**Hand-over note: visit to a cubicle builder, 12 kV indoor substations**

The customer builds switchgear cubicles for town and factory substations. He needs a fixed, three-pole vacuum circuit breaker that bolts to the cubicle floor between his busbars. He will take 500 a year. The cubicle screens the poles; the operator's side needs its own cover.

**Duty**
- 12 kV, 50 Hz, 1,250 A continuous; breaks 25 kA, carries a 63 kA peak.
- Withstands 42 kV for a minute and a 75 kV impulse. House rule: at least 125 mm of air between phases and to earth.
- At most 250 W of heat at full current, in still air up to 40 °C.
- 10,000 operations.

**Operation**
- 220 V DC battery, at most 2 A per control circuit, starting peaks excepted. Opening must still work at 154 V.
- Ready to close again within 15 s of closing.
- Workable by hand when the battery is flat, with no more than 250 N.
- It must open on command even while it is closing. A close command that is held in may close it only once.

**Fit**
- Busbars: 250 mm between phases, NEMA four-hole pads (44.45 mm square, M12), centres 253 and 627 mm above the floor.
- Floor bolts: four M12, 480 mm across by 361 mm deep. The pad faces stand 194 mm in front of the front pair.
- Room: 720 mm wide, 780 mm deep over everything, 850 mm high.
- Mass up to 160 kg, the limit of his lift truck.

**Cost and making**
Factory cost should stay under 3,200 euros. We are a switchgear works with our own vacuum-tube shop. There is no money for large dies, and assembly is a small bench team, not a line.

**Design reasoning**

## What 1,250 A and 63 kA ask of a pole

I hold copper to 2.5 A/mm². The moving conductor is a 28 mm stem with one flat, about 600 mm², or 2.1 A/mm². It has to move, so a flexible link of 0.1 mm copper foils, 68 x 8 mm, joins it to the terminal at 1,250 / 544 = 2.3 A/mm².

At 63 kA two poles pull on each other with 2 x 10⁻⁷ x 63,000² / 0.25 = 3.2 kN per metre. Over the 374 mm between terminals that is 1.2 kN, or 600 N at each bracket. The bracket stands on an epoxy post whose foot is 222 mm from the stem's axis. 600 N x 0.222 m on the 84 mm foot gives about 2.3 MPa.

## Where the mechanism can stand

The mechanism needs plates 536 mm tall and, with its springs, about 370 mm of width. Below the poles there are only 199 mm, because the busbars fix the lower terminals. Beside the poles, which span 611 mm, it would make the breaker about 980 mm wide against 720. So it stands behind them, in a frame 245 mm deep, and pushes through insulating rods over the top.

The poles stay open: two brackets, two posts, two stays and a bottle each. Poles cast whole into resin shells would need large moulds, which the brief rules out.

## Keeping load off the glass

The vacuum bottle is 110 mm in diameter, with 62 mm copper-chromium contacts that part by 11 mm. Its envelope is two halves of borosilicate tube, worked on a glass lathe, so it needs no mould. The glass is sealing grade 8250, which expands by 5.0 x 10⁻⁶ per K, nearly as Kovar does. The common 3.3 grade would not follow: while the seals cool by some 480 K, the 86 mm rings would shrink 1.7 x 10⁻⁶ x 480 x 86 = 0.07 mm more than the glass, and could crack it. Thin Kovar rings join glass to stainless end plates, and a bellows lets the stem move.

The bottle is bolted down by its lower stem alone. Its upper seat ends 1.5 mm short of the bracket. Two epoxy stays, 250 mm long, tie the brackets together, so contact force does not pass through the glass.

## Turning a horizontal push into contact force

The rods push horizontally and the stems move vertically. A bell crank with arms of 88 and 44 mm turns the corner and doubles the force. Each contact spring gives 44.5 N/mm x 30 mm = 1,340 N, so the contacts are pressed with about 2,600 N once friction is taken off. The spring sits at the earthed end of the rod, where the wipe nut can be set from the frame.

## Energy that a 2 A circuit cannot deliver

Closing loads three contact springs (3 x 1,160 N x 8 mm = 28 J) and the opening spring (850 N x 33 mm = 28 J). The vacuum gives back about 5 J, which leaves about 50 J. A solenoid that closed the breaker directly in 25 ms would need 2 kW, or 9 A at 220 V. That fails the 2 A limit.

So a 70 W gear motor stretches two closing springs slowly. They store 2 x 845 N x 50 mm = 84 J, 1.7 times the need. Their upper hooks hang on sheaves with needle bearings, so that 10,000 operations do not saw through hook and pin.

The springs ask for 49 N m at the cam shaft. A 178 mm hand lever fixed there would need 275 N, over the limit. Put on the countershaft, behind the 17:76 gears, it needs 62 N plus friction, in about 36 strokes for a full turn.

## Holding 320 N m and letting go with a small coil

Closed, the contact springs load the main shaft with 243 N m and the opening spring with 80 N m. On the 80 mm drive arm this puts 4.1 kN into the main link. The link's roller rests on the cam, and guide links hold it there through a trip latch. The latch takes only the side component, so an estimated 470 N reaches its half-shaft.

Friction of 0.2 at the half-shaft's 8 mm radius takes 470 x 0.2 x 8 / 28 = 27 N at the 28 mm release lever. Return springs bring this to an estimated 46 N. When the latch lets go, the roller escapes sideways wherever the cam stands, so the breaker can open while it is closing.

## One close for each command

The close plunger ends its stroke 2 mm short of its lever. Only the 10 mm toe of a sliding bar fills the gap. The toe lies there while the breaker is open and charged, and it cannot drop over a plunger that is held in. A relay does the same for a held electrical command.

## Making 500 a year without large dies

- **Brackets:** A356 aluminium, sand cast. One casting serves all six places, 3,000 a year from one pattern. The same shape in copper would weigh 3.3 times as much. Raised pads keep milling to the faces that need it.
- **Posts, stays, pushrods:** epoxy cast round waisted brass inserts. They are round with rounded ribs, and each kind shares one mould.
- **Frame:** S235, laser-cut and folded sheet welded to sawn channels and angles. Folded flanges give 4 mm sheet its stiffness.
- **Mechanism plates:** 5 mm S235, laser-cut, the outer two also folded, with the bearing seats bored afterwards.
- **Cam, latches, pawl:** 16MnCr5, milled and case-hardened; the hubs have 1 mm root radii against quench cracks.
- **Guide bushes:** glass-filled PBT, 1,500 a year, from one small mould.

Motor, oil damper, switches, counter, relay, terminals, bearings, rollers and one-way clutches are bought.

## Order of assembly

1. Weld and coat the frame; bolt on the posts.
2. Braze, seal and pump the bottles.
3. Lower the main shaft, with its bearing housings on, into the open slots of the side plates. Hook the opening spring on slack and draw it up with its eye bolt.
4. Build the mechanism on its middle plate at the bench. Hook on the closing springs slack and draw their anchor down with two bolts. Bolt the unit in, then fit the motor and the wiring.
5. Build the poles, pin the pushrods, set gap and wipe.
6. Test, fit the cover, then the hand lever.

## Check against the brief

- **Busbars and floor bolts:** met. The pads lie 250 mm apart, 253 and 627 mm up, and 194 mm in front of floor holes spaced 480 x 361 mm.
- **Room:** met. 645 mm of 720 wide over the housing bolts, 689 of 780 deep from terminal bolts to hand knob, 762 of 850 high.
- **Mass:** met on an estimate of 125 kg against 160.
- **Air, 125 mm:** met between phases (139, at the metal rings round the middle of the bottles) and from bracket to frame (138). Met also at the outer poles when open, from the washer at the pushrod's live end to the side plate's flange: 122 mm in depth and 38 mm across make √(122² + 38²) = 128 mm. For this the rod's resin starts 35 mm from the crank's pin; at 50 mm the air would be only about 113. Not shown to the cubicle's walls: the bottles' metal rings end 54 mm inside the room's sides, and live parts 94 mm under its top. The buyer must tell us where his earthed sheet stands; it has to keep 125 mm off.
- **42 kV, 75 kV, 25 kA, 63 kA:** to be tested.
- **Heat, 250 W:** to be tested. An estimated 40 micro-ohms a pole gives 3 x 62.5 = 188 W. The same run must show the temperature rise at a continuous 1,250 A.
- **2 A:** met. 220 V / 150 ohms = 1.5 A for a coil; the motor takes 0.6 A.
- **Opening at 154 V:** to be tested. I expect 70 N from the coil against 46.
- **15 s:** met. The pawl makes a full turn at 90 / 17.9 = 5 rpm, 12 s.
- **250 N by hand:** met, about 70 N.
- **Opening while closing; one close per command:** provided by the layout, to be tested.
- **10,000 operations:** to be tested.
- **Cover on the operator's side:** fitted, 602 x 654 mm, but not finger-proof. The hand lever's slot is 15 mm wide and lets a 12 mm test finger in; it needs a shutter, which isn't drawn yet.
- **3,200 euros:** not costed. The common bracket casting, shared resin moulds and cut-and-folded steel serve it. A priced parts list is due before release.

Weak spots, all three open and to be put right before release:
- After a close the one-way bearing can leave up to 800 N in each closing spring, though the flag no longer reads charged. The two draw bolts must be run out before work on the cam shaft. A warning plate above the left spring crank says so and gives the order: motor supply off, then trip, close and trip again, then both bolts out until the springs hang slack. The close releases the closing springs; the last trip takes the main link's 4.1 kN off the cam. A plate alone does not protect anyone: a lock must bar the way to the cam shaft until both bolts are out, and the model has none.
- Each opening snatches the wipe nuts with an estimated 21 kN, or 250 MPa in the M12 spring rod. The fatigue of its threads and the hold of the inserts in the resin must be worked out; then nuts, rods and trunnions must come through the 10,000 operations without cracks.
- **Missed:** a finger can reach the charging pinion past its guard, and the motor starts by itself after each close. The gears must be screened until a test finger no longer touches the teeth from any side, and the guard must still come out ahead of the motor. Still to be worked out is a screen for the top, for the pole side above the lower beam and for the motor's slot in the middle plate, which leaves wheel, pawl and the guard's way out free. The model doesn't have it.

design.py (build123d, millimetres) builds the pieces and their assembly, and ends with product, the parts list, where each made piece names the folder of its shop programs. Its other words: bodies: what moves as one, the first standing still; joins: how the copies of a body hold; joints: a tree, each at 0 in the pose drawn; stops: copies that meet at the end of a range; loops: pins that close a linkage; couples: gears, screws, belts and cables; followers: pushed along until they touch; springs: their two ends; order: each copy with the way it comes from, and how far; show: about six seconds of the product at work; stands: false if it is held, hung or bolted down; mounted: what a wall, door or bench holds; yearly: how many are made in a year; spec: the ratings, loads, sizes and flows of such a product; turn: leaves its place by turning; drives: what moves each axis; tools: tool points with their payload; harnesses: wires and cables with their ends, holds and runs, cut to length; fills: oil, gas, sand, potting or vacuum in a vessel, not drawn. Part 1 of 6:

FILE: design.py
"""Indoor fixed vacuum circuit breaker, 12 kV, 1250 A, 25 kA: three open poles and a motor-charged spring mechanism.

It stands closed, with its closing springs discharged. x = 0 is the middle pole and y = 0 the face of the frame that
carries the poles. Points of the linkage are (y, z); their angles count from +y toward +z.
"""
from math import acos, asin, atan2, cos, degrees, dist, hypot, pi, radians, sin, sqrt, tan

from build123d import *


def polar(centre, radius, angle):
    return centre[0] + radius * cos(radians(angle)), centre[1] + radius * sin(radians(angle))


def heading(a, b):
    return degrees(atan2(b[1] - a[1], b[0] - a[0]))


def carried(centre, point, angle):
    """Where a point of a lever lies when the lever stands at that angle."""
    return polar(polar(centre, point[0], angle), point[1], angle + 90)


def seen_from(centre, point):
    return point[0] - centre[0], point[1] - centre[1]


def meshed(line, angle, teeth, pinion_teeth):
    """How a pinion stands that lies in direction line from a wheel at that angle."""
    return line + 180 + ((line - angle) * teeth - 180) / pinion_teeth % (360 / pinion_teeth)


def knee(a, from_a, b, from_b, side):
    """The pin that joins two links, left (1) or right (-1) of the line from a to b."""
    span = dist(a, b)
    return polar(a, from_a, heading(a, b) + side * degrees(acos((from_a**2 + span**2 - from_b**2) / (2 * from_a * span))))


ORIGIN = (0, 0)
SIDES = (-1, 1)
RIGHT, LEFT, BACK, FRONT, UP, DOWN = (1, 0, 0), (-1, 0, 0), (0, 1, 0), (0, -1, 0), (0, 0, 1), (0, 0, -1)
ON_BASE = (Align.CENTER, Align.CENTER, Align.MIN)

# ---------------------------------------------------------------- standard parts
PITCH = {3: 0.5, 4: 0.7, 5: 0.8, 6: 1, 8: 1.25, 10: 1.5, 12: 1.75, 16: 2}
TAP_DRILL = {3: 2.5, 4: 3.3, 5: 4.2, 6: 5, 8: 6.8, 10: 8.5, 12: 10.2, 16: 14}
CLEAR = {3: 3.4, 4: 4.5, 5: 5.5, 6: 6.6, 8: 9, 10: 11, 12: 13.5, 16: 17.5}  # ISO 273
HEXAGON = {5: (8, 3.5, 4.7), 6: (10, 4, 5.2), 8: (13, 5.3, 6.8), 10: (16, 6.4, 8.4), 12: (18, 7.5, 10.8), 16: (24, 10, 14.8)}  # flats, head, nut
SOCKET_HEAD = {4: (7, 3), 5: (8.5, 4), 6: (10, 5), 8: (13, 6), 10: (16, 8), 12: (18, 10)}  # ISO 4762: head, key
PAN_HEAD = {3: (5.6, 2.4), 4: (8, 3.1), 5: (9.5, 3.7), 6: (12, 4.6)}  # ISO 7045
WASHER = {5: (5.3, 10, 1), 10: (10.5, 20, 2), 12: (13, 24, 2.5), 20: (21, 37, 3),  # ISO 7089
          8: (8.4, 18, 2), 16: (17, 39, 4)}  # conical, DIN 6796, pressed flat: they keep copper, aluminium and resin tight
WASHER_T = {d: sizes[2] for d, sizes in WASHER.items()}
E_CLIP = {5: (11, 0.7), 6: (12, 0.7), 8: (16, 1), 10: (20, 1.2), 12: (23, 1.3)}  # DIN 6799, by groove: outside, thickness
SAFETY_CLIP = (0.8, 3.1, 11)  # SL pin clips: sheet, height over the fold, tail past the pin
LOCK_WASHER_T, THIN_NUT_T = 2.5, 6  # DIN 127 B12, ISO 4035 M12
SERRATED = {4: (4.3, 8, 0.5), 6: (6.4, 11, 0.7), 10: (10.5, 18, 0.9)}  # DIN 6798 A, pressed flat: their teeth cut through the coat and earth what they hold
HEAVY_WASHER = (5.3, 15, 2)  # DIN 7349, over slots
LARGE_WASHER, CLAMPING_WASHER = (6.4, 18, 1.6), (8.4, 23, 4)  # ISO 7093 and DIN 6340, over wide slots
CLINCH_BODY, CLINCH_SHANK = (11, 4), (8.7, 0.9)  # self-clinching nut M6: diameter, height
BEARING_6205, BEARING_6005 = (25, 33.6, 52, 15), (25, 32, 47, 12)  # bore, inner ring, outside, width
SPRAG_BEARING, KEY, KEY_SEAT = (25, 35, 52, 15), (8, 5, 25), (3.1, 2)  # one-way bearing CSK25P; low key DIN 6885-3, straight over the whole ring, and its depth in shaft and ring
ROLLER_BORE, ROLLER_D, ROLLER_W = 10, 30, 15  # yoke roller NATR10
DAMPER_ROLLER_BORE, DAMPER_ROLLER_D = 12, 32  # NATR12, as wide
CLUTCH_D, CLUTCH_W, CLUTCH_SHAFT_D = 26, 26, 19.99  # roller clutch with bearings HFL2026, on a shaft of 20 h6
NEEDLE_BORE, NEEDLE_D, NEEDLE_W, NEEDLE_SHAFT_D = 12, 18, 12, 11.99  # drawn cup needle bearing HK1212, on a shaft of 12 h6
BUSHES = {12: (14, 7, 20, 1), 20: (23, 11.5, 30, 1.5), 25: (28, 16.5, 35, 1.5)}  # ISO 3547: outside, length, flange and its thickness
RUN, SLIP, PRESS = 0.06, 0.02, 0.02  # a running shaft, and one that hubs slip onto, is that much under its hole; a pressed one is over
DRIVE = 0.04  # a pin that takes blows and has no other hold is that much over its reamed hole
PIN_END = 3.5  # a pin stands that far past the face that its clip bears on

# ---------------------------------------------------------------- frame
FRAME_X, FRAME_DEPTH, FRAME_TOP, SHEET, FLANGE = 310, 245, 728, 4, 30
INNER_X, WINDOW_X = FRAME_X - SHEET, FRAME_X - FLANGE
FLANGE_TOP = 690
BASE_H, CHANNEL_FLANGE, CHANNEL_WALL, BASE_X, BASE_FRONT = 50, 38, 4, 284, -160
MID_ANGLE_Y = -4
FLOOR_HOLE_X, FLOOR_HOLE_IN, FLOOR_HOLE_D = 240, 22, 14
GUSSET_X, GUSSET_FOOT, GUSSET_H, GUSSET_T = 298, 52, 95, 4
BEAM_H, BEAM_DEPTH, BEAM_T, LOWER_BEAM_Z, UPPER_BEAM_Z = 125, 40, 5, 204, 533
RAIL_LEG = 58
UPRIGHT, UPRIGHT_X = 40, (-98, 200)
MOUNT_IN, MOUNT_Z = 19, (156, 431)
MOUNT_PIN, MOUNT_PIN_Z = (8, 12), 180  # two spring pins keep the mechanism at its height under the main shaft, and take the closing blow
SHAFT_SLOT, LIFT_HOLE, LIFT_HOLE_D, CABLE_HOLE, CABLE_HOLE_D = 28, (47, 611), 17, (206, 90), 42
TWIN_HOLES, TWIN_HOLE_D = ((43, 696), (43, 686)), 12
COVER_T, COVER_X, COVER_Z, COVER_FOLD = 1.2, 301, (46, 700), 15
COVER_SCREW_X, COVER_SCREW_Z, RAIL_SCREW_Z = 289, (85, 365, 645), 684
COVER_SCREWS = [(0, RAIL_SCREW_Z), *[(side * COVER_SCREW_X, z) for side in SIDES for z in COVER_SCREW_Z]]
STIFFENER, STIFFENER_X, STIFFENER_Z = (20, 12), (-115, 180), (80, 600)  # flange and rib
WINDOW_H, PANE = 11, (30, 20, 1)
EARTH_X, EARTH_Z = -120, BASE_H / 2
EARTH_PAD_D, EARTH_PAD_T = 30, 12

# ---------------------------------------------------------------- poles
POLE_PITCH = 250
POLES = (-POLE_PITCH, 0, POLE_PITCH)
STEM_Y, CONTACT_Z = -222, 440
STAY_LENGTH, STAY_D, STAY_RIB_D, STAY_X, STAY_Y = 250, 31, 35, 26.5, -80
STAY_RIBS, RIB_CREST, RIB_ROOT = range(25, 76, 10), 2.5, 2
SEAT_Z = STAY_LENGTH / 2
UPPER_Z, LOWER_Z = CONTACT_Z + SEAT_Z, CONTACT_Z - SEAT_Z

# Bracket: y from the interrupter's axis, heights from the face toward the interrupter
BRACKET_W, BRACKET_H, BRACKET_FRONT, BRACKET_BACK, BRACKET_CORNER = 102, 116, -110, 84, (20, 14)
FRONT_WALL, SIDE_WALL, BACK_WALL, FLOOR = 20, 10, 15, 20
BRACKET_WINDOWS = ([(-87, 22, 3), (-25, 22, 4), (19, 96, 4), (-87, 96, 3)], [(-3, 22, 3), (68, 22, 3), (68, 70, 3), (26, 70, 4)])
RECESS_Y, RECESS_DEPTH, SEAT_PAD_D, BRACKET_EDGE = (-58, 74), 5, 68, 1.5
PIVOT_SPOT_D, PIVOT_SPOT_DEPTH = 12, 1
POCKET_X, POCKET_Y = BRACKET_W / 2 - SIDE_WALL, (BRACKET_FRONT + FRONT_WALL, BRACKET_BACK - BACK_WALL)
PAD_RISE, PAD_ROOT, WALL_PADS, STEM_BOSS_D = 3, 2.5, ((62, 27), (40, 23)), 44  # machined pads in the pocket: width and foot at each wall
PIVOT_PAD_X, PIVOT_PAD = POCKET_X - PAD_RISE, (26, 77)  # milled either side of the bell crank, from the interrupter's axis: width and foot
TERMINAL_H, TERMINAL_PITCH, TERMINAL_HOLE = 62, 44.45, 14.25  # NEMA four-hole pad; the nearest drill to 9/16 inch
TERMINAL_HOLES = [(u * TERMINAL_PITCH / 2, v * TERMINAL_PITCH / 2) for u in SIDES for v in SIDES]
NUT_PLATE_T, STAY_SEAT_H, STAY_SEAT_D = 10, 15, 19
CENTRE_BORE_D, CENTRE_BORE_DEPTH = 17.5, 14
POST_H = 42
POST_LENGTH = -STEM_Y - BRACKET_BACK
POST_Z = (LOWER_Z - POST_H, UPPER_Z + POST_H)
POST_FOOT_R, POST_HEAD_R = 42, 35
POST_SHEDS = ((26, 69, 42, 22), (65, 63, 41, 11), (86, 59, 39, 10), (105, 55, 37, 8), (121, 51, 35, 8))  # place, rim, root, slope
INSERTS = {12: (20, 32, 24), 16: (30, 38, 28)}  # outside, length, thread
TOP_PLATE_Y, TOP_PLATE_T, TOP_SCREW_Y = (-33, 14), 6, (-25, 5)
TOP_PLATE_HOLE = 7  # the plate finds its place on the guide rod before its screws are tightened, so that it does not bend the bottle
TOP_NOTCH_W, TOP_NOTCH_Y = 74, -19  # the link stays 11 clear of it with the breaker open
GUIDE_ROD_D, ROD_BUSH_D, WEAR_LIMIT = 16, 19, 3
BARREL_D, BARREL_FLATS, BARREL_Z, BARREL_FLAT_Z = 22, 15, (-16, 8), (-18, 12)  # 150 mm2 of guide rod beside its cross hole
ROD_BUSH_COLLAR, ROD_BUSH_BARB = (1.5, 1), (0.3, 1.5)  # how far each stands out, and its height
WALL_X = (BRACKET_W - SIDE_WALL) / 2
TOP_Z = UPPER_Z + BRACKET_H

# Interrupter: heights from the plane in which the contacts meet
GLASS_R, GLASS_WALL, GLASS_END, GLASS_MOUTH_R, GLASS_CORNER, RING_T = 55, 4, 98, 40, 7, 4
SHIELD_R, SHIELD_NECK_R, SHIELD_MOUTH_R, SHIELD_END, SHIELD_STEP, SHIELD_CORNER, SHIELD_T = 44, 42.5, 37.5, 64, (50, 54), 3, 1.5
SHIELD_CLIP, SHIELD_CLIPS = (6, 6, 14, 0.5), 6  # width, foot, leg, thickness
SEAL_R, SEAL_WALL, SEAL_H, SEAL_SUNK, GLASS_BEAD, GLASS_LIP = 43, 0.8, 16, 4, 8, 3  # each ring is sunk into a thickened shoulder, and wetted on both sides
END_PLATE_R, END_PLATE_Z, END_PLATE_T, RIM_STOCK = SEAL_R - SEAL_WALL, 110, 2, 1
VACUUM_Z, WELD_Z = END_PLATE_Z - END_PLATE_T, GLASS_END + SEAL_H
END_SHIELD_R, END_SHIELD_RIM, END_SHIELD_FLARE_R = 36.5, 78, 39.5
SEAT_R, SEAT_SHOULDER, SEAT_NECK_R, SEAT_BORE = 46, 117, 37, 62
SEAT_SKIRT_R, SEAT_SPIGOT_R = SEAL_R + 1, 38.5
SEAT_RIM, SEAT_FLOOR, SEAT_END = GLASS_END + 1, WELD_Z + 0.5, SEAT_Z - 1.5  # clear of glass, weld and bracket: the bottle stands on its stem's foot alone
CONTACT_D, CONTACT_T, SPIGOT_D, SPIGOT_H = 62, 10, 20, 3
STEM_D, STEM_ROOT_D, STEM_FOOT_D, STEM_TOP, STEM_FLAT, STEM_FLAT_Z = 28, 36, 48, 186, 12.5, 70
BELLOWS_D, BELLOWS_BORE, BELLOWS_Z, BELLOWS_PLY, BELLOWS_FOLDS = 52, 38, 42, 0.15, 16
BELLOWS_LENGTH = VACUUM_Z - BELLOWS_Z
END_PLATE = (STEM_ROOT_D / 2, END_PLATE_R + RIM_STOCK, WELD_Z - VACUUM_Z, END_PLATE_T, 2)  # spun cups: hole, outside, height, wall, inside corner
END_SHIELD = (30.25, END_SHIELD_R, VACUUM_Z - END_SHIELD_RIM, 1, 2)
BELLOWS_SHIELD = (STEM_D / 2, 30, 42, 1, 2)
EXHAUST_D, EXHAUST_WALL, EXHAUST_R, EXHAUST_TIP, EXHAUST_PINCH = 5, 0.4, 27.5, 12, (6, 10)
FOOT_FLAT = 20  # room for the pinch-off jaws, which close along it
GUIDE_D, GUIDE_Z, GUIDE_WALL, GUIDE_PLAY, GUIDE_RIBS = 34, (-24, 23), 2.5, 0.1, 6  # heights from the end plate
GUIDE_HOLE = GUIDE_D + 4  # in the upper bracket: what the two beams are out of line does not reach the glass
GUIDE_KEY = (6, 32.5)  # width and radius of the keyway in the seat
GAP, WIPE = 11, 8  # the wipe is the spring's; referred to the contacts it is 4

# Stem clamp and laminated link
LINK_W, LINK_T, LINK_TOP, LINK_BEND = 68, 8, 122, 25
LINK_FOIL = 0.1
PALM_Z = (TERMINAL_H - LINK_W / 2, TERMINAL_H + LINK_W / 2)  # the link's solid end, clamped to the terminal wall
CLAMP_Z, CLAMP_H, CLAMP_Y, CLAMP_BOLT_X, PINCH_Y, PINCH_SEAT = 595, 30, (-28, 33), 23, 23, 20
LINK_Y, CLAMP_SLIT, CLAMP_STEP = POCKET_Y[0], 2, 5

# Bell crank, pushrod and main shaft
PIVOT, CRANK_ARM, CRANK_T, CRANK_GAP, PIVOT_D = (-178, 655), 88, 6, 17, 16
CRANK_X, PIVOT_TUBE = CRANK_GAP / 2 + CRANK_T, (17, 22)
STEM_ARM, STEM_DROP = PIVOT[0] - STEM_Y, 2  # the stem's pin lies that far under the pivot, so that the open crank stays 4 clear of the top plate
STEM_PIN, OPEN_REACH = (STEM_Y, PIVOT[1] - STEM_DROP), hypot(STEM_ARM, GAP - STEM_DROP)
CRANK_SWING, BLOCK_TRAVEL = degrees(atan2(GAP - STEM_DROP, STEM_ARM) + asin(STEM_DROP / OPEN_REACH)), sqrt(OPEN_REACH**2 - STEM_DROP**2) - STEM_ARM
BLOCK_D, BLOCK_FLATS, BLOCK_SLOT = 16, 13, 20  # two slide blocks pass the contact force to the stem's pin at 24 MPa
ROD_PIN = polar(PIVOT, CRANK_ARM, 90)
SHAFT, SHAFT_D, LEVER, LEVER_ANGLE, LEVER_T, LEVER_GAP, LEVER_W, LEVER_RING = (105, 662), 40, 63, 102, 6, 22, 32, 50
TRUNNION, LEVER_EYE = polar(SHAFT, LEVER, LEVER_ANGLE), 34
TRUNNION_D, TRUNNION_FLATS = 22, 16  # it snatches the wipe nut with up to 21 kN: 280 MPa of bending, 180 under the nut
LEVER_X = LEVER_GAP / 2 + LEVER_T
ROD_SPAN, ROD_ANGLE = dist(ROD_PIN, TRUNNION), heading(ROD_PIN, TRUNNION)
SHAFT_SWING = LEVER_ANGLE - heading(SHAFT, knee(SHAFT, LEVER, polar(PIVOT, CRANK_ARM, 90 - CRANK_SWING), ROD_SPAN + WIPE, -1))
# Along the pushrod, from the crank's pin
ROD_START, ROD_END, ROD_D, ROD_RIB_D, CUP_START, CUP_FLOOR, CUP_D, CUP_BORE = 35, 208, 44, 49, 178, 186, 58, 49  # the short live end keeps 125 of air to the side plates with the breaker open
ROD_RIBS = range(76, 167, 9)
CONTACT_SPRING, CONTACT_WINDING = (6, 48, 56), (4, 86)  # wire, outside, fitted length; active coils, free length: 1340 N closed, 980 N open
CUP_WASHER_T, SPRING_SEAT_D, SPRING_SEAT_T, SPRING_BOSS_D, ROD_THREAD = 2, 53, 4, 19, 20
SPRING_END = CUP_FLOOR + CUP_WASHER_T + CONTACT_SPRING[2]
WIPE_NUT = ROD_SPAN + TRUNNION_FLATS / 2 + WIPE
ROD_PIN_D, STEM_PIN_D, EYE_D, EYE_W, TRUNNION_END_D, TRUNNION_BORE, SPRING_SEAT_BORE = 12, 10, 26, CRANK_GAP - 1, 16, 12.2, 12.5
TRUNNION_FLAT_W = LEVER_GAP - 0.5
# M12 threads, from the tip inward
EYE_THREAD, GUIDE_THREAD = (ROD_START + ROD_THREAD, 15), (CONTACT_Z + STEM_TOP - STEM_PIN[1] - ROD_THREAD, -20)
SPRING_ROD_THREADS = (CUP_FLOOR - ROD_THREAD, CUP_FLOOR + 12), (round(WIPE_NUT) + 21, round(WIPE_NUT) - 5)
HOUSING_W, HOUSING_FLANGE, HOUSING_D, HOUSING_BOLT_R, HOUSING_BOLTS = 20, 16, 64, 42, (30, 150, 270)
HOUSING_SEAT, HOUSING_RELIEF = (BEARING_6205[2] - PRESS, BEARING_6205[3]), (45, 17.5)  # diameter, depth
HOUSING_PILOT = (SHAFT_SLOT - 0.2, 3)  # it lies in the round end of the side plate's slot
FLOATING_SEAT = (BEARING_6205[2] + SLIP, BEARING_6205[3] + 1.5)  # the left bearing slides, and takes up the welded frame's error in width
ARM, DRIVE_ARM, ARM_ANGLE = 70, 80, -8  # the arms toward the operator
ARM_PIN, ARM_PIN_OPEN = polar(SHAFT, ARM, ARM_ANGLE), polar(SHAFT, ARM, ARM_ANGLE - SHAFT_SWING)
DRIVE_PIN, DRIVE_PIN_OPEN = polar(SHAFT, DRIVE_ARM, ARM_ANGLE), polar(SHAFT, DRIVE_ARM, ARM_ANGLE - SHAFT_SWING)

# Opening spring, wound like all tension springs here without initial tension, and damper
DAMPER_X, DAMPER_FORK, HOOK_X, HOOK_ROOT, HOOK_PIN_D = -188, ROLLER_W + 0.4, -140, 12, 19
FORK_X = DAMPER_FORK / 2 + LEVER_T
OPENING_ANCHOR, LUG_T, STRUT_Y = (70, 328), 8, (92, 118)
LUG_X, OPENING_ANGLE = DAMPER_X + FORK_X, heading(OPENING_ANCHOR, ARM_PIN)
EYE_BOLT, EYE_RING, EYE_COLLAR = (10, 80), (25, 45), (25, 8)  # forged like DIN 580, with a long shank; the spring's loop beds in its round ring
TENSION_DROP, TENSION_T, TENSION_W = 38, 10, 32  # its bracket; the thread under the nut lets the spring down fully, and sets the opening speed
OPENING_WIRE = 7
EYE_HOOK = (EYE_RING[0] - OPENING_WIRE) / 2  # the loop's crown lies that far above the ring's middle
OPENING_SPRING = (OPENING_WIRE, 42, dist(ARM_PIN, OPENING_ANCHOR) - EYE_HOOK + (HOOK_ROOT + OPENING_WIRE) / 2)
OPENING_WINDING = (30, 280)  # 1160 N closed, 740 MPa in the loops; 540 N open, twice what the bottles' vacuum asks
SHELF_Y, SHELF_Z, SHIM_T, SHIM_GRIP = (2 * BEAM_T, 200), UPPER_BEAM_Z + BEAM_T + CHANNEL_FLANGE, 1, 12
DAMPER_D, DAMPER_FOOT, DAMPER_FLANGE, DAMPER_SCREW_Y, DAMPER_STROKE, DAMPER_HEAD = 30, (40, 66), 6, 25, 10, 8
DAMPER_TOP = ARM_PIN_OPEN[1] - DAMPER_ROLLER_D / 2 - DAMPER_HEAD

PLATE_T, LEFT_X, MID_X, RIGHT_X = 5, -53, 5, 155  # inner faces of the side plates, left face of the middle one
LEFT_OUT, BAY_X, RIGHT_OUT = LEFT_X - PLATE_T, MID_X + PLATE_T, RIGHT_X + PLATE_T
MECH_X, MECH_HALF = (LEFT_X + RIGHT_X) / 2, (RIGHT_OUT - LEFT_OUT) / 2
PLATE_BACK, PLATE_Z, HAND_HOLE, HAND_HOLE_D, LIGHTENING_HOLE, LIGHTENING_HOLE_D = 238, (72, 608), (198, 136), 52, (112, 200), 80
PLATE_NOTCH = [(82, PLATE_Z[1]), (82, 510, 15), (138, 510, 15), (165, 466, 15), (PLATE_BACK, 466), (PLATE_BACK, PLATE_Z[1])]  # the corner that left and middle plate do not need
SIGHT_HOLE, SIGHT_HOLE_D = (100, 555), 70  # in the right plate, to see and grease the trip latch
CAM, CAM_SHAFT_D, HUB_D, HUB_W = (150, 375), 25, 40, 14
HARD_ROOT, TURNED_ROOT = 1, 0.6  # inside corners of hardened pieces, milled and turned
CAM_DOWEL, GEAR_DOWEL, DOWEL, SPINDLE_DOWEL = 8, 5, 4, 3  # cross pins; those of hubs are spring pins, which take up the offset of holes drilled apart
CHARGE = 190  # the cam shaft's turn from rest to the closing latch, 10 past dead centre
CAM_FLANGE_D, CAM_FLANGE_T, CAM_SPIGOT_D, CAM_SCREW_R, FLANGE_SCREWS = 84, 9, 54, 34, (0, 120, 240)
HEAD_BORE, HEAD_DEPTH, SPRAG_FLANGE_T = 10, 6, 17
SPRAG_X, SPRAG_SEAT_D = BAY_X + SPRAG_FLANGE_T - SPRAG_BEARING[3], 25.012  # 25 m5
KEY_X, KEY_FLOOR = SPRAG_X + SPRAG_BEARING[3] / 2, CAM_SHAFT_D / 2 - KEY_SEAT[0]
THROW, SPRING_CRANK_T, SPRING_CRANK_W, SPRING_OUT = 25, 14, 40, 51
CRANK_SEAT_D, CRANK_PIN_D, CRANK_BOSS_D, CRANK_BOSS_T = 16, 20, 31, 1
CRANK_PLAY = 0.5  # between each crank and its bearing, for the tolerance of the plates and their paint
SHEAVE_D, SHEAVE_ROOT, SHEAVE_W = 26, 22, 13  # each closing spring hangs on a sheave, in which the crank's pin turns on needles
ANCHOR, ANCHOR_D, ANCHOR_ROOT, ANCHOR_SLOT = (150, 90), 20, 16, 20.3
# After a close the cranks overrun by 50 to 80 degrees, and the one-way bearing keeps up to 800 N in each spring. Before any work on the cam shaft,
# the two draw bolts are run out in turn: the anchor rod rises in its slots until the springs hang slack, after 35 at most.
ANCHOR_TRAVEL, DRAW_BOLT = 45, (8, 70)
# The warning plate reads: "Springs may be loaded. Before work on the cam shaft: 1. Motor supply off. 2. Trip, close and trip again. 3. Run both draw bolts out until the springs hang slack."
WARNING_PLATE, WARNING_AT = (68, 36, 1), (202, 444)  # on the left plate, above the spring crank and near the operator
DRAW_BOLT_X, ANCHOR_KEEPERS = (LEFT_X - PLATE_T / 2, RIGHT_X + PLATE_T / 2), (MID_X - CRANK_PLAY - DOWEL / 2, BAY_X + CRANK_PLAY + DOWEL / 2)
CLOSING_WIRE = 8
CLOSING_SPRING = (CLOSING_WIRE, 50, CAM[1] - THROW - ANCHOR[1] + (ANCHOR_ROOT + SHEAVE_ROOT) / 2 + CLOSING_WIRE)
CLOSING_WINDING = (24, 276)  # 260 N with the cranks down, 1430 N charged, 725 MPa in the loops: both give 83 J for a load of 50, and close the gap at a mean 0.6 m/s

# Cam, links and trip latch
CAM_X, CAM_T, CAM_R, LINK_PLATE, LINK_EYE, ROLLER_ANGLE = 52, 14, 56, 5, 22, 76  # the main link stands 9 degrees off the cam's middle: of its 4.1 kN, 470 N reach the half-shaft
ROLLER = polar(CAM, CAM_R + ROLLER_D / 2, ROLLER_ANGLE)
MAIN_LINK = dist(ROLLER, DRIVE_PIN)
LATCH_AXIS, LATCH_ARM, LATCH_ARM_ANGLE, LATCH_R, LATCH_ANGLE, LATCH_SWING = (62, 446), 52, -106, 72, 32, 40
LATCH_PIN, LATCH_HUB_D, LATCH_SECTOR = polar(LATCH_AXIS, LATCH_ARM, LATCH_ARM_ANGLE), 30, LATCH_SWING
GUIDE_LINK, GUIDE_EYE, GUIDE_SHANK = dist(LATCH_PIN, ROLLER), 20, 12
ROLLER_RESET = knee(LATCH_PIN, GUIDE_LINK, DRIVE_PIN_OPEN, MAIN_LINK, -1)
CAM_DWELL_START = -75  # with the springs charged
# The latch resets 4.5 degrees too far, so that its half-shaft can snap back; it still resets with the open arm 2.5 too low or 5 too high
POCKET, POCKET_R = seen_from(CAM, polar(ROLLER_RESET, 1.5, 90)), ROLLER_D / 2 + 4
CAM_THROW = ((CAM_R + POCKET_R) ** 2 - hypot(*POCKET) ** 2) / (2 * (CAM_R + POCKET_R - carried(ORIGIN, POCKET, -CAM_DWELL_START)[0]))  # the flank touches pocket and dwell
MAIN_LINK_X, GUIDE_LINK_X = 8, 13.5  # inner faces, from the middle of the cam

# Half-shafts and their solenoids
HALF_SHAFT_D, JOURNAL_D, LATCH_BITE, CLOSE_LATCH_ANGLE = 16, 12, 0.7, 237
BUSH_FLANGE = BUSHES[JOURNAL_D][3]
HALF_SHAFT_AT = (LATCH_R - LATCH_BITE, HALF_SHAFT_D / 2)
TRIP_SHAFT, CLOSE_SHAFT = carried(LATCH_AXIS, HALF_SHAFT_AT, LATCH_ANGLE), carried(CAM, HALF_SHAFT_AT, CLOSE_LATCH_ANGLE)
HALF_SHAFTS = (TRIP_SHAFT, CLOSE_SHAFT)
CLOSE_LATCH_X, CLOSE_LATCH_T, CLOSE_LATCH_D, FLAG_R, FLAG_W, FLAG_T = 76, 8, 76, 60, 20, 1.5
FLAG_SCREWS = [(32, side * 5) for side in SIDES]
RELEASE_X, RELEASE_T, RELEASE_ARM, RELEASE_TAIL, RELEASE_NOSE, RELEASE_HUB, STROKE = 126, 10, 28, 20, 6, 26, 10
FREE_RUN, HEEL_H, HEEL_R = 2, 15, 3  # each lever rests with its heel on the yoke, so that the plunger is under way when it strikes
RELEASE_THROW = STROKE - FREE_RUN
RELEASE_SWING, TAPPET_TIP = 2 * degrees(asin(RELEASE_THROW / 2 / RELEASE_ARM)), RELEASE_THROW / 2 + RELEASE_NOSE + FREE_RUN
RELEASE_ANGLE = 90 - RELEASE_SWING / 2
TRIP_CUTAWAY = CAM_X - CAM_T / 2 - 2, CAM_X + CAM_T / 2 + 2, heading(LATCH_AXIS, TRIP_SHAFT) - RELEASE_SWING  # from, to, and how the shaft stands
CLOSE_CUTAWAY, CUTAWAY_FLOOR = (CLOSE_LATCH_X - 2, CLOSE_LATCH_X + CLOSE_LATCH_T + 2, heading(CAM, CLOSE_SHAFT) - RELEASE_SWING), 0.6
YOKE_GAP, YOKE_LENGTH, YOKE_W, YOKE_T, CORE_D, CORE_LENGTH, CORE_HEAD, COIL_D, BOBBIN_T = 25, 60, 44, 4, 20, 22, 2, 40, 2
SOLENOIDS = [(y + YOKE_GAP, z + RELEASE_ARM) for y, z in HALF_SHAFTS]
CORE_NECK_D, CORE_HEAD_D, TAPPET_D, TAPPET_SEAT, COIL_BORE = 14, 16, 6, 12, 23
CONE_D, CONE_ANGLE, CONE_LENGTH, CONE_GAP = 17, 60, 6, 0.2  # conical pole faces pull early in the stroke; their rims meet first, so that they can't stick
CONE_SLOPE, PLUNGER_FACE = tan(radians(CONE_ANGLE / 2)), CORE_LENGTH + STROKE
CORE_BORE, BOBBIN_BORE = TAPPET_D + 0.2, CORE_D + 0.25
COIL_TURNS, COIL_WIRE = 4400, 0.25  # 150 ohms; it starts with 105 N at 220 V and 70 N at 154 V; the loaded trip latch takes 33 at a friction of 0.1, and 46 at 0.2
PLUNGER_END, PLUNGER_BUSH = 78, (CORE_D, 23, 10)  # its bronze and PTFE lining keeps the plunger off the yoke's iron
PLUNGER_WINDING = (7, 38)  # 4 N at rest, 10 N pulled in
YOKE_SCREWS = ((20, -13), (42, -13))
BUTTON_D, BUTTON_AT, BUTTON_LENGTH, BUTTON_STUD, BUTTON_THREAD = 30, 91, 27, 13, 16
PLUNGER_SPRING = (1.6, 27, BUTTON_AT - YOKE_LENGTH)

# Gear train and pawl
MODULE, PINION_TEETH, WHEEL_TEETH, FIRST_TEETH, BACKLASH = 2, 17, 76, 68, 0.15
COUNTER_AXIS, COUNTERSHAFT_D = polar(CAM, MODULE * (PINION_TEETH + WHEEL_TEETH) / 2, 270), 20
MOTOR_ANGLE, NOTCH_ANGLE = 250, -21
MOTOR = polar(COUNTER_AXIS, MODULE * (PINION_TEETH + FIRST_TEETH) / 2, MOTOR_ANGLE)
COUNTER_ANGLE = meshed(270, NOTCH_ANGLE, WHEEL_TEETH, PINION_TEETH)
PINION_ANGLE = meshed(MOTOR_ANGLE, COUNTER_ANGLE, FIRST_TEETH, PINION_TEETH)
MOTOR_FLANGE, MOTOR_SCREW, MOTOR_PILOT, MOTOR_SHAFT_D, GEARBOX_LENGTH, MOTOR_D, MOTOR_LENGTH = 70, 28, 28, 12, 45, 62, 132
MOTOR_BELL, BRUSH_CAP_D, MOTOR_PILOT_H, MOTOR_TABS = 24, 14, 2.5, 36
MOTOR_SLOT, MOTOR_DROP = 14, 6  # to be changed, the motor is drawn off its pilot, dropped out of mesh and slid out toward the operator with its pinion on
WHEEL_X, WHEEL_W, FIRST_X, FIRST_W, GEAR_HUB_D, GEAR_HUB_W = LEFT_X + 2, 14, -12, 12, 27.5, 11
WEB_HOLE_D, WEB_HOLE_R = 25, 44
DISC_X, DISC_T, DISC_R, NOTCH_R, NOTCH_RELIEF = WHEEL_X + WHEEL_W + 1, 10, 36, 28, 7
PAWL_PIVOT, PAWL_TAIL, PAWL_POST = (33, -38), (18.5, -61), (42, -16)  # the notch lies on the x axis
PAWL_AXIS, PAWL_LIFT, PAWL_PIN_D = carried(CAM, PAWL_PIVOT, NOTCH_ANGLE), 19, 10
LIFTER, LIFTER_D = polar(CAM, 67, 95), 12  # it takes the pawl out 6.5 degrees past dead centre, where the springs give 8 N m against 1 of drag
GUARD_T, GUARD_Z, GUARD_WALLS, GUARD_TAB = 1.2, 164, ((74, 210), (236, 450)), 22  # each wall: outer face and top; the lower beam screens the pole side above the low one
GUARD_SCREWS = [(y, GUARD_Z - GUARD_TAB + 8) for y in (92, 122)]
BACKSTOP_FLANGE_D, BACKSTOP_D, BACKSTOP_SCREW_R = 66, 36, 25
HANDLE_X, HANDLE_ANGLE, HANDLE_SWING, HANDLE_D, HANDLE_LENGTH, HANDLE_POST = 123, 10, 45, 12, 165, (5, -25)
HANDLE_SEAT, HANDLE_BOSS = 42, 66  # floor and mouth of the socket, which keeps the bending off the thread
HANDLE_WASHER = CLUTCH_W / 2 + 0.1
HANDLE_KEEPER = HANDLE_WASHER + WASHER_T[20] + 2

# Small springs between grooved posts
POST_D, POST_ROOT, POST_TIP, POST_SPAN = 5, 3, 3, 44
LATCH_SPRING, LATCH_WINDING = (1.2, 10, POST_SPAN + POST_ROOT + 1.2), (18, 40)  # 14 N as fitted
RESET_SPAN = 90
RESET_SPRING, RESET_WINDING = (2, 14, RESET_SPAN + POST_ROOT + 2), (25, 74)  # 80 N: three times what the half-shaft's drag on the trip latch asks
PLATE_POST_LENGTH, LEVER_POST_LENGTH, WHEEL_POST_LENGTH = 20, 25, 30
RETURN_X = RIGHT_OUT - PLATE_POST_LENGTH + POST_TIP
RESET_ANGLE = -LATCH_SWING / 2
MOVING_POSTS = [*(polar(shaft, -RELEASE_TAIL, RELEASE_ANGLE) for shaft in HALF_SHAFTS), carried(COUNTER_AXIS, HANDLE_POST, HANDLE_ANGLE), polar(LATCH_AXIS, RELEASE_TAIL, RESET_ANGLE)]
FIXED_POSTS = [polar(post, *reach) for post, reach in zip(MOVING_POSTS, ((POST_SPAN, 185), (POST_SPAN, 180), (POST_SPAN, 0), (RESET_SPAN, 270)))]
*RETURN_POSTS, RESET_POSTS = zip(FIXED_POSTS, MOVING_POSTS)
WHEEL_POST = polar(PAWL_POST, POST_SPAN, 101)
PAWL_POSTS = [carried(CAM, post, NOTCH_ANGLE) for post in (PAWL_POST, WHEEL_POST)]
PAWL_SPRING_X = DISC_X + PLATE_POST_LENGTH - POST_TIP

# Tie rods; the spacers of the last three are the stops of the handle and of the trip latch
SPACER_D, LATCH_STOP_R, LATCH_STOP_ANGLE, HANDLE_STOP_R = 16, 47, 93, 79
# The tripped latch and its links bring 10 J, which squeeze the buffer's wall by a quarter: 5 degrees of the 13 that the latch has to the cam
BUFFER_D, BUFFER_W, BUFFER_SPACER_D, BUFFER_EDGE = 55, 25, 20, 2
LATCH_HOLLOW = polar(ORIGIN, LATCH_STOP_R, LATCH_STOP_ANGLE - LATCH_SWING)
TIES = [(62, 100), (62, 368), (62, 590), (220, 100),
        carried(COUNTER_AXIS, (HANDLE_STOP_R, (SPACER_D + HANDLE_D) / 2), HANDLE_ANGLE),
        carried(COUNTER_AXIS, (HANDLE_STOP_R, -(SPACER_D + HANDLE_D) / 2), HANDLE_ANGLE - HANDLE_SWING),
        polar(LATCH_AXIS, LATCH_STOP_R, LATCH_STOP_ANGLE)]
TIE_LENGTH, TIE_HOLE, TIE_SPIGOT = 250, 12, 2  # the spacers' spigots line the plates up, in holes that are bored with the bearing seats
TOOLING_HOLES, CLOSE_HOLE = [(100, 100), (225, 265), (85, 400), (188, 450)], 8.4  # M8 screws hold the plates down there for boring

# Interlock. Close coil and button reach their lever only through the toe of a bar, which lies before the tappet while the breaker is open and charged.
# The closing latch's hub lifts the bar at every other angle of the cam shaft, and a pin in the main link holds it up while the breaker is closed.
# Over a tappet that is held in, the toe cannot come down again: each push closes once.
READY_D, READY_FLAT, READY_W, READY_ANGLE = 50, 15, 6, 88  # that hub, and the flat that faces the bar when charged
BAR_X, BAR_T, BAR_Y, BAR_STUD_Z, BAR_EDGES, BAR_SHANK, BAR_REACH = 100, 3, 142, (480, 575), (132, 155), (110, 122), 180
BAR_STUD_D, BAR_JOURNAL_D, BAR_STUD_THREAD, BAR_OVERTRAVEL = 14, 6, 10, 3  # neither end of a slot meets its stud
BAR_STUD_LENGTH = RIGHT_X - BAR_X - BAR_T - 0.2
BAR_LEDGE = polar(CAM, READY_D / 2, READY_ANGLE + degrees(acos(2 * READY_FLAT / READY_D)))[1]
BAR_LIFT, BAR_HELD = CAM[1] + READY_D / 2 - BAR_LEDGE, 8  # by the hub, and by the pin
LIFT_PIN_AT, LIFT_PIN_D, LIFT_PIN_LENGTH = 38, 6, 65
LIFT_PIN = polar(ROLLER, LIFT_PIN_AT, heading(ROLLER, DRIVE_PIN))
TOE_W, CLOSE_LEVER_H, CLOSE_LEVER_W = 10, 43, 8
CLOSE_LEVER_FACE = TAPPET_TIP - FREE_RUN - TOE_W  # without the toe, the tappet stops 2 short of it
BAR_FOOT = (CLOSE_SHAFT[0] + CLOSE_LEVER_FACE + FREE_RUN / 2, SOLENOIDS[1][1] - BAR_T / 2)
BAR_SWING = degrees((STROKE - FREE_RUN / 2) / (BAR_STUD_Z[1] - BAR_FOOT[1] - BAR_T))
CLOSE_SWING = degrees(atan2(RELEASE_THROW, RELEASE_ARM - BAR_T / 2))
BAR_CLIP_X, BAR_SPRING_X, BAR_SPAN = BAR_X - LARGE_WASHER[2] - 0.2, BAR_X + BAR_T - PLATE_POST_LENGTH + POST_TIP, 58
BAR_POSTS = [(BAR_Y, BAR_STUD_Z[0] + rise) for rise in (0, BAR_SPAN)]
BAR_SPRING, BAR_WINDING = (1.1, 9, BAR_SPAN + POST_ROOT + 1.1), (28, 47)  # 16 N lifted, 6 N down

# Auxiliary switch, limit switch, counter and terminals
AUX, AUX_SIZE, AUX_LENGTH, AUX_SCREW, AUX_SHAFT_D = (194, 574), 52, 84, 33, 8
AUX_SCREWS = [polar(AUX, side * AUX_SCREW, 0) for side in SIDES]
AUX_CONTACTS, AUX_WAFER, AUX_ENTRY = (("11", "12"), ("23", "24"), ("33", "34"), ("43", "44"), ("51", "52")), 14, 14
AUX_PINS = {pin: AUX_WAFER * (k + side / 4) for k, contact in enumerate(AUX_CONTACTS, 1) for pin, side in zip(contact, SIDES)}
AUX_CRANK, AUX_ANGLE, AUX_CRANK_X, AUX_CRANK_T, SWITCH_LINK_T = 26, 142, 141, 8, 2
AUX_PIN = polar(AUX, AUX_CRANK, AUX_ANGLE)
SWITCH_LINK_X = AUX_CRANK_X - 1 - SWITCH_LINK_T
POSITION_FLAG, POSITION_WINDOWS = (238, 612), (613, 591)  # the flag fills the upper window when closed, the lower when open
STUD_D, STUD_COLLAR = 8, 4
LIMIT_ANGLE, FEELER_R, FEELER_TRAVEL, FEELER_CASE, SWITCH_PAD_T, SWITCH_T = 110, 41.5, 4, 65, 8, 17.5
SWITCH_HOLES = [(FEELER_CASE + 14, side * 12.7) for side in SIDES]
PAD_SCREWS, PAD_SLOT = [(FEELER_CASE + 11.5, side * 33) for side in SIDES], (13, 6.5)
RAIL_X, RAIL_Y, RAIL_Z, RAIL_SLOTS, RAIL_PITCH, RAIL_LUG = 248, 172, 470, 6, 25, (25, 6)  # above the closing spring; screws, fuses and relay face the cover
RAIL_LENGTH, RAIL_HOLE = RAIL_SLOTS * RAIL_PITCH, (RAIL_SLOTS - 1) * RAIL_PITCH / 2
TERMINAL_W, TERMINALS, FUSE_W, FUSES, END_STOP_W, RELAY_W, STRIP_START = 6.2, 9, 8, 3, 9.5, 27, -50
FUSE_PLACES = [STRIP_START + k * FUSE_W for k in range(FUSES)]
*TERMINAL_PLACES, RELAY_PLACE = [STRIP_START + FUSES * FUSE_W + k * TERMINAL_W for k in range(TERMINALS + 1)]
FUSE_HALF, FUSE_DECK, FUSE_TOP = 29, 32, 44
TERMINAL_HALF, TERMINAL_TOP, RELAY_HALF, RELAY_DECK, RELAY_TOP, RELAY_PITCH = 21.5, 47, 36, 30, 66, 5
ENTRY_H, ENTRY_D, ENTRY_DEPTH, WELL_D, WELL_DEPTH = 20, 3.5, 8, 4, 4
WINDOWS = [(CLOSE_LATCH_X + CLOSE_LATCH_T + HUB_W / 2, CAM[1]), (LEFT_OUT - SWITCH_PAD_T - SWITCH_T - FLAG_W / 2, CAM[1]),
           *[(SWITCH_LINK_X + SWITCH_LINK_T - FLAG_W / 2, z) for z in POSITION_WINDOWS]]  # in the cover: springs charged, counter, closed, open

# The loom runs up the mechanism's right plate on tie mounts, clear of the closing spring, and enters through grommets
TIE_MOUNT, TIE_MOUNT_H = 20, 7
LOOM_TIES = [((186, 222), 90, 5), ((212, 345), 90, 6), ((212, 450), 90, 6), ((140, 517), 0, 14)]  # place, heading, bundle
GROMMET_HOLE, COIL_JOINT, COIL_TAPE, COIL_GROMMET = 10, 12, 32, (53, -33)  # along a coil: where its leads are soldered on, taped down, and leave
GROMMETS = [*(carried(solenoid, COIL_GROMMET, 0) for solenoid in SOLENOIDS), (186, 180)]


# ================================================================ sketches and features
def outline(corners, plane=Plane.XY):
    """A polygon; a third number rounds that corner."""
    with BuildSketch() as sketch:
        with BuildLine():
            Polyline([corner[:2] for corner in corners], close=True)
        make_face()
        for x, y, radius in (corner for corner in corners if len(corner) == 3):
            fillet(sketch.vertices().sort_by_distance((x, y, 0))[0], radius)
    face = sketch.face()
    return plane * (face if face.normal_at().Z > 0 else -face)


def half_section(corners):
    """Corners (r, z) of a round piece."""
    return outline(corners, Plane.XZ)


def round_about(*circles):
    """The outline that a string takes round circles (x, y, r), listed anticlockwise."""
    pairs = list(zip(circles, circles[1:] + circles[:1]))
    normals = [heading(a, b) - degrees(acos((a[2] - b[2]) / dist(a[:2], b[:2]))) for a, b in pairs]
    with BuildSketch() as sketch:
        with BuildLine():
            for (a, b), before, normal in zip(pairs, normals[-1:] + normals, normals):
                CenterArc(a[:2], a[2], before, (normal - before) % 360)
                Line(polar(a, a[2], normal), polar(b, b[2], normal))
        make_face()
    return sketch.sketch


def blended(radius, *shapes):
    """The union of flat shapes, its inside corners rounded for the cutter."""
    with BuildSketch() as sketch:
        for shape in shapes:
            add(shape)
        face = sketch.face()
        fillet([v for v in sketch.vertices() if sum(face.is_inside(polar((v.X, v.Y), 0.1, angle)) for angle in range(7, 360, 15)) > 13], radius)
    return sketch.sketch


def gear_outline(teeth):
    """Involute teeth of 20 degrees, the first on the x axis."""
    pitch_r = MODULE * teeth / 2
    base_r, root_r, tip_r = pitch_r * cos(radians(20)), pitch_r - 1.25 * MODULE, pitch_r + MODULE

    def half_tooth(r):
        roll = acos(min(base_r / r, 1))
        return degrees((pi * MODULE / 2 - BACKLASH) / (2 * pitch_r) + tan(radians(20)) - radians(20) - tan(roll) + roll)

    foot_r = max(base_r, root_r)
    with BuildSketch() as sketch:
        with BuildLine():
            for angle in (360 * k / teeth for k in range(teeth)):
                for side in SIDES:
                    flank = [polar(ORIGIN, r, angle + side * half_tooth(r)) for r in (foot_r, (foot_r + tip_r) / 2, tip_r)]
                    ThreePointArc(flank)
                    if foot_r > root_r:
                        Line(polar(ORIGIN, root_r, angle + side * half_tooth(root_r)), flank[0])
                CenterArc(ORIGIN, tip_r, angle - half_tooth(tip_r), 2 * half_tooth(tip_r))
                CenterArc(ORIGIN, root_r, angle + half_tooth(root_r), 360 / teeth - 2 * half_tooth(root_r))
        make_face()
    return sketch.sketch


def ring(outside, inside=0, at=ORIGIN, z=0):
    with BuildSketch(Plane.XY.offset(z)) as sketch:
        with Locations(at):
            Circle(outside / 2)
            if inside:
                Circle(inside / 2, mode=Mode.SUBTRACT)
    return sketch.sketch


def rectangle(x0, x1, y0, y1, radius=0, plane=Plane.XY):
    return outline([(x, y, radius) if radius else (x, y) for x, y in ((x0, y0), (x1, y0), (x1, y1), (x0, y1))], plane)


def holes(d, *places):
    """Through holes along z."""
    with Locations(*places):
        Hole(d / 2)


def drill(at, way, d, depth):
    with Locations(Plane(at, z_dir=way)):
        Cylinder(d / 2, depth, align=ON_BASE, mode=Mode.SUBTRACT)


def tap(at, way, d, depth):
    """A blind thread, drilled three pitches deeper."""
    drill(at, way, TAP_DRILL[d], depth + 3 * PITCH[d])
    drill(at, way, d, depth)


def cross_hole(d, z, length, angle=90):
    """A pin's hole through the z axis."""
    drill((*polar(ORIGIN, -length / 2, angle), z), (*polar(ORIGIN, 1, angle), 0), d, length)


def clip_groove(groove, z, way=1):
    """DIN 6799, from the face at z that the clip bears on."""
    extrude(ring(3 * groove, groove, z=z), way * (E_CLIP[groove][1] + 0.05), mode=Mode.SUBTRACT)


def thread_relief(d, z, way):
    """Two pitches wide from the shoulder at z, so that the shoulder seats."""
    extrude(ring(d + 1, d - 1.6 * PITCH[d], z=z), way * 2 * PITCH[d], mode=Mode.SUBTRACT)


def round_root(piece, d, z):
    """Rounds the corner in which that diameter meets the shoulder at z."""
    fillet([edge for edge in piece.edges().filter_by(GeomType.CIRCLE) if abs(edge.radius - d / 2) + (edge.arc_center - Vector(0, 0, z)).length < 0.001], TURNED_ROOT)


def hook_groove(root, wire, z):
    """A round-bottomed neck for a spring's hook."""
    with Locations((0, 0, z)):
        Torus(root / 2 + wire, wire, mode=Mode.SUBTRACT)


def rod_section(d, z0, z1, edge=0.5):
    """Half section of a plain rod with chamfered ends."""
    r = d / 2
    return half_section([(0, z0), (r - edge, z0), (r, z0 + edge), (r, z1 - edge), (r - edge, z1), (0, z1)])


def cup_section(hole_r, r, height, t, corner):
    """Half section of a spun cup that stands on z = 0."""
    return half_section([(hole_r, 0), (r, 0, corner + t), (r, height), (r - t, height), (r - t, t, corner), (hole_r, t)])


def angle_section(leg, t=SHEET, plane=Plane.XY):  # stock with a sharp root
    return outline([(0, 0), (leg, 0), (leg, t), (t, t), (t, leg), (0, leg)], plane)


def channel_section():
    """The web lies on y = 0 and the flanges point to +y."""
    half, t = BASE_H / 2, CHANNEL_WALL
    return outline([(-half, 0), (-half, CHANNEL_FLANGE), (t - half, CHANNEL_FLANGE), (t - half, t), (half - t, t), (half - t, CHANNEL_FLANGE), (half, CHANNEL_FLANGE), (half, 0)])


def folded_section(width, leg, t, plane):
    """A folded U: its back runs from 0 to width, and the inner radius is one thickness."""
    return outline([(0, leg), (0, 0, 2 * t), (width, 0, 2 * t), (width, leg), (width - t, leg), (width - t, t, t), (t, t, t), (t, leg)], plane)


# ================================================================ standard parts
def hexagon_blank(flats, height):
    corner_r = flats / sqrt(3)
    edge = 0.8 * (corner_r - flats / 2)
    with BuildPart() as blank:
        with BuildSketch():
            RegularPolygon(corner_r, 6)
        extrude(amount=height)
        revolve(half_section([(0, 0), (flats / 2, 0), (flats / 2 + 1.5 * edge, 1.2 * edge), (flats / 2 + 1.5 * edge, height - 1.2 * edge), (flats / 2, height), (0, height)]), mode=Mode.INTERSECT)
    return blank.part


def make_hex_bolt(d, length):
    with BuildPart() as bolt:
        add(hexagon_blank(*HEXAGON[d][:2]))
        revolve(rod_section(d, -length, 1, 0.6))
    return bolt.part


def make_eye_bolt():
    """The ring's axis is x."""
    (d, length), (bore, outside), (collar_d, collar_h) = EYE_BOLT, EYE_RING, EYE_COLLAR
    seat = -outside / 2
    with BuildPart() as bolt:
        Torus((outside + bore) / 4, (outside - bore) / 4, rotation=(0, 90, 0))
        revolve(half_section([(0, seat), (collar_d / 2, seat), (collar_d / 2, seat + collar_h, 2), (0, seat + collar_h)]))
        revolve(rod_section(d, seat - length, seat + 2, 1))
    return bolt.part

def make_nut(d, height=None):
    with BuildPart() as nut:
        add(hexagon_blank(HEXAGON[d][0], height or HEXAGON[d][2]))
        holes(d, ORIGIN)
    return nut.part


def make_lock_nut(d):
    """ISO 7040, with a nylon insert."""
    flats, _, height = HEXAGON[d]
    with BuildPart() as nut:
        add(hexagon_blank(flats, height))
        extrude(ring(flats - 0.1 * d, z=height), 0.3 * d, taper=20)
        holes(d, ORIGIN)
    return nut.part


def make_clinch_nut():
    with BuildPart() as nut:
        for (d, height), way in zip((CLINCH_SHANK, CLINCH_BODY), SIDES):
            extrude(ring(d, 6), way * height)
    return nut.part


def make_socket_screw(d, length):
    head, key = SOCKET_HEAD[d]
    with BuildPart() as screw:
        extrude(ring(head), d)
        chamfer(screw.edges().sort_by(Axis.Z)[-1], d / 10)
        revolve(rod_section(d, -length, 1, 0.6))
        with BuildSketch(Plane.XY.offset(d)):
            RegularPolygon(key / sqrt(3), 6)
        extrude(amount=-0.55 * d, mode=Mode.SUBTRACT)
    return screw.part


def make_pan_screw(d, length):
    head, height = PAN_HEAD[d]
    with BuildPart() as screw:
        revolve(half_section([(0, 0), (head / 2, 0), (head / 2, height, 0.6 * height), (0, height)]))
        revolve(rod_section(d, -length, 1))
        with BuildSketch(Plane.XY.offset(height)):
            Rectangle(d, d / 5)
            Rectangle(d / 5, d)
        extrude(amount=-height / 2, mode=Mode.SUBTRACT)
    return screw.part


def make_sleeve(bore, outside, length):
    """Washers, bearing rings, rollers, clutches and spacer tubes."""
    with BuildPart() as sleeve:
        extrude(ring(outside, bore), length)
    return sleeve.part


def make_open_ring(bore, outside, thickness, mouth):
    """Spring washers and retaining rings; the mouth faces +x."""
    with BuildPart() as clip:
        extrude(ring(outside, bore), thickness)
        extrude(rectangle(0, outside, -mouth / 2, mouth / 2), thickness, mode=Mode.SUBTRACT)
    return clip.part


def make_e_clip(groove):
    return make_open_ring(groove, *E_CLIP[groove], 0.85 * groove)


def make_safety_clip(d, groove):
    """A folded spring clip: its fork slides into the groove from -x, and its eye springs over the pin's end."""
    (t, height, tail), half = SAFETY_CLIP, d / 2 + 4
    fold, tip = -half - 1.5, d / 2 + tail
    side_view = [(half, 0), (fold, 0, 1.5), (fold, height, 1.5), (tip - 5, height), (tip, height + 2.5), (tip, height + 2.5 - t), (tip - 5, height - t),
                 (fold + t, height - t, 1.5 - t), (fold + t, t, 1.5 - t), (half, t)]
    with BuildPart() as clip:
        extrude(outline(side_view, Plane.XZ), half + 1, both=True)
        extrude(outline([(fold - 1, -half, 7), (half - 3, -half, 7), (tip + 1, -4), (tip + 1, 4), (half - 3, half, 7), (fold - 1, half, 7)]), 2 * height, mode=Mode.INTERSECT)
        extrude(round_about((0, 0, groove / 2), (tip, 0, groove / 2)), height / 2, mode=Mode.SUBTRACT)
        drill((0, 0, height / 2), UP, d + 0.2, height)
    return clip.part


def make_spring_pin(d, length):
    """ISO 8752, sprung into a drilled hole."""
    with BuildPart() as pin:
        revolve(rod_section(d + PRESS, 0, length, d / 10))
        holes(0.6 * d, ORIGIN)
        extrude(rectangle(0, d, -d / 20, d / 20), length, mode=Mode.SUBTRACT)
    return pin.part


def make_dowel(d, length):
    with BuildPart() as pin:
        revolve(rod_section(d, 0, length, d / 10))
    return pin.part


def key_outline(plane):
    with BuildSketch(plane) as sketch:
        SlotOverall(KEY[2], KEY[0])
    return sketch.sketch


def make_key():
    with BuildPart() as key:
        extrude(key_outline(Plane.XY), KEY[1])
    return key.part


def make_sprag_inner():
    bore, inner, _, width = SPRAG_BEARING
    with BuildPart() as race:
        extrude(ring(inner, bore), width)
        extrude(rectangle(0, bore / 2 + KEY_SEAT[1], -KEY[0] / 2, KEY[0] / 2), width, mode=Mode.SUBTRACT)
    return race.part


def make_sprag_outer():
    _, inner, outside, width = SPRAG_BEARING
    return make_sleeve(inner + RUN, outside, width)


def make_tie_rod():
    with BuildPart() as rod:
        revolve(rod_section(8, -TIE_LENGTH, 0))
    return rod.part


def make_spring_post(length):
    """Grooved pin with a neck, DIN 1469."""
    with BuildPart() as post:
        revolve(rod_section(POST_D, 0, length))
        hook_groove(POST_ROOT, LATCH_SPRING[0], length - POST_TIP)
    return post.part


def clip_pin(d, groove, grip):
    """A pin with a clip at each end, about its middle."""
    with BuildPart() as pin:
        revolve(rod_section(d - RUN, -grip / 2 - PIN_END, grip / 2 + PIN_END))
        for side in SIDES:
            clip_groove(groove, side * grip / 2, side)
    return pin.part


def flanged_bush(bore, outside, length, flange_d, flange_t):
    """The flange lies under z = 0."""
    r = (outside + PRESS) / 2
    with BuildPart() as bush:
        revolve(half_section([(bore / 2, -flange_t, flange_t), (flange_d / 2, -flange_t), (flange_d / 2, 0), (r, 0), (r, length - 0.5), (r - 0.3, length), (bore / 2, length)]))
    return bush.part
